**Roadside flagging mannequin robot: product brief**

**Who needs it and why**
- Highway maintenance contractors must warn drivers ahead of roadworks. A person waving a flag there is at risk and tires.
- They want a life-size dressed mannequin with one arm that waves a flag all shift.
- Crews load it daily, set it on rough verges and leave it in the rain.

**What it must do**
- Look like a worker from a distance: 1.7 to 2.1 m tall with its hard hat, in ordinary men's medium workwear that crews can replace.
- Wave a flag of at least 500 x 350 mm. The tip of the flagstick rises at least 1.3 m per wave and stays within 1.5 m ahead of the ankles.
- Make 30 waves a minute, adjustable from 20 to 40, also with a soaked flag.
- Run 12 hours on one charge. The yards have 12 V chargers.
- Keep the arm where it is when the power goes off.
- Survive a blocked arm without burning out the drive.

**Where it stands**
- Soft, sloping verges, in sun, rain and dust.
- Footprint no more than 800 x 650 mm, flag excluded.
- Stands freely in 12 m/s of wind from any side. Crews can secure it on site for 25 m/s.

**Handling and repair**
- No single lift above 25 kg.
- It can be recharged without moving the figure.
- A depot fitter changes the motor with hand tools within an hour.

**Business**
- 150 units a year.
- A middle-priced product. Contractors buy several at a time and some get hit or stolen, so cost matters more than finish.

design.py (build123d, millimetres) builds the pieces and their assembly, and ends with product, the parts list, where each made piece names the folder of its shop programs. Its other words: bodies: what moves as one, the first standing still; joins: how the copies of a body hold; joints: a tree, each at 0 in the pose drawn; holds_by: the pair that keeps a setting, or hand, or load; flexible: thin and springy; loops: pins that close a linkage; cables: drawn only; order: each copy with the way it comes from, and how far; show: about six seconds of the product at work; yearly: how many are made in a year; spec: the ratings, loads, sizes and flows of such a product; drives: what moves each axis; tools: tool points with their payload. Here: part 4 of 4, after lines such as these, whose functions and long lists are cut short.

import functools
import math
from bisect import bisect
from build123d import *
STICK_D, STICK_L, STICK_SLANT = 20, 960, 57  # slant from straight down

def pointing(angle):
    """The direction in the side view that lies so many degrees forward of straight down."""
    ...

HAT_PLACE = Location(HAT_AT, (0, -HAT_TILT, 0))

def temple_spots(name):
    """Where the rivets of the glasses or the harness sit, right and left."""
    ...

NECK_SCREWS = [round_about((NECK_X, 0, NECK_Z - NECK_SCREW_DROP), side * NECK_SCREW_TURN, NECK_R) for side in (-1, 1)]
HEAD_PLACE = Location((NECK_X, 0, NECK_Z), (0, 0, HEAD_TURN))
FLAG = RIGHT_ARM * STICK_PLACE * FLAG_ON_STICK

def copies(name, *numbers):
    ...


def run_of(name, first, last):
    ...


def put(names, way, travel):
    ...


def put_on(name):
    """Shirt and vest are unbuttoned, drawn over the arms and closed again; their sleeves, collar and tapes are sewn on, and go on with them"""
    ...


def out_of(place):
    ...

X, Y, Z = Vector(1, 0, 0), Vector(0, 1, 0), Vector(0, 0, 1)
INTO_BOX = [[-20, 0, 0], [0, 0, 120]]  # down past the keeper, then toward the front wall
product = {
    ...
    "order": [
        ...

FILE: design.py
        {"group": "head", "steps": [
            {"put": ["Head-1"]}, put(["Glasses-1"], Plane(HEAD_PLACE).x_dir, 120), put_on("Hat harness-1"),
            *[put([name], out_of(HEAD_PLACE * Location(place)), 12) for name, place in zip(run_of("Temple rivet", 1, 4), temple_spots("glasses") + temple_spots("harness"))],
            put(["Hard hat-1"], out_of(HEAD_PLACE * HAT_PLACE), 120)]},
        put(["@head"], Z, 45), *[put([name], out_of(place), 30) for name, place in zip(copies("Neck screw", 1, 2), NECK_SCREWS)],
        {"group": "box", "steps": [
            {"put": ["Battery box-1"]}, put(["Keeper-1"], Z, 25), put(copies("Box lug", 1, 2), -X, 10), put(copies("Battery stop", 1, 2), Z, 150),
            put(run_of("Standoff", 1, 4) + copies("Strap stud", 1, 2), -Z, 15),
            *[step for n, out in ((1, -Y), (2, Y)) for step in (
                put([f"Handle-{n}"], out, 10), put([f"Handle plate-{n}"], -out, 10), put(run_of("Handle screw", 2 * n - 1, 2 * n), -out, 15))],
            put(["Main switch-1"], -Y, 35), put(["Main switch nut-1"], Y, 35),
            put(["Fuse holder-1", "Charging socket-1", "Box socket-1"], Y, 50), put(["Fuse holder nut-1", "Charging socket nut-1", "Box socket nut-1"], -Y, 50),
            put(["Charging cap-1"], Y, 15), {"put": copies("Stake rack", 1, 2), "path": INTO_BOX},
            {"put": ["Control board-1"], "path": [[0, 0, 25], [0, -40, 0], [0, 0, 125]]}, put(copies("Board screw", 1, 2, 3, 4), Z, 20),
            put(["Battery pad-1"], Z, 150), put(["Battery-1"], Z, 150), put(["Battery strap-1"], Z, 150),
            put(copies("Small washer", 5, 6), Z, 150), put(copies("Lock nut M5", 3, 4), Z, 150), {"put": copies("Terminal boot", 1, 2), "path": [[-15, 0, 0], [0, 0, 80]]},
            *[{"put": [name], "path": INTO_BOX} for name in copies("Stake", 1, 2, 3, 4)],
            {"group": "lid", "steps": [
                {"put": ["Lid-1"]}, put(["Hinge lid leaf-1", "Hinge box leaf-1"], -Z, 25),
                {"put": ["Lock barrel-1", "Lock plug-1"], "from": [0, 0, 1], "travel": 30}, put(["Lock nut-1"], -Z, 30), put(["Lock cam-1"], -Z, 10)]},
            put(["@lid"], Z, 30), put(copies("Blind rivet", 1, 2, 3), -X, 10)]},
        put(["@box"], Z, 30), put(copies("Wing screw", 1, 2), Z, 20), put(["Box plug-1"], Y, 20),
        # The stick goes on last, with the cuff pushed up, and comes off for transport.
        {"group": "flag", "steps": [
            {"put": ["Stick-1"]}, {"group": "cloth", "steps": [{"put": ["Flag sleeve-1"]}, put(["Flag-1"], Plane(FLAG).y_dir, 20)]},
            put(["@cloth"], pointing(STICK_SLANT), 600), put(copies("Flag washer", 1, 2), -out_of(FLAG), 5), put(copies("Flag screw", 1, 2), -out_of(FLAG), 15)]},
        put(["@flag"], pointing(STICK_SLANT), 150), put(copies("Small washer", 1, 2), -Y, 5), put(copies("Stick bolt", 1, 2), -Y, 60),
        put(copies("Small washer", 3, 4), Y, 10), put(copies("Lock nut M5", 1, 2), Y, 10),
    ],
    "show": [{"move": {"crank": 1080}, "seconds": 6, "steady": True}],  # 30 swings a minute
    "spec": {"grams": 40000,
             "volts": 12, "watts": 40.5, "run_hours": 12},
}
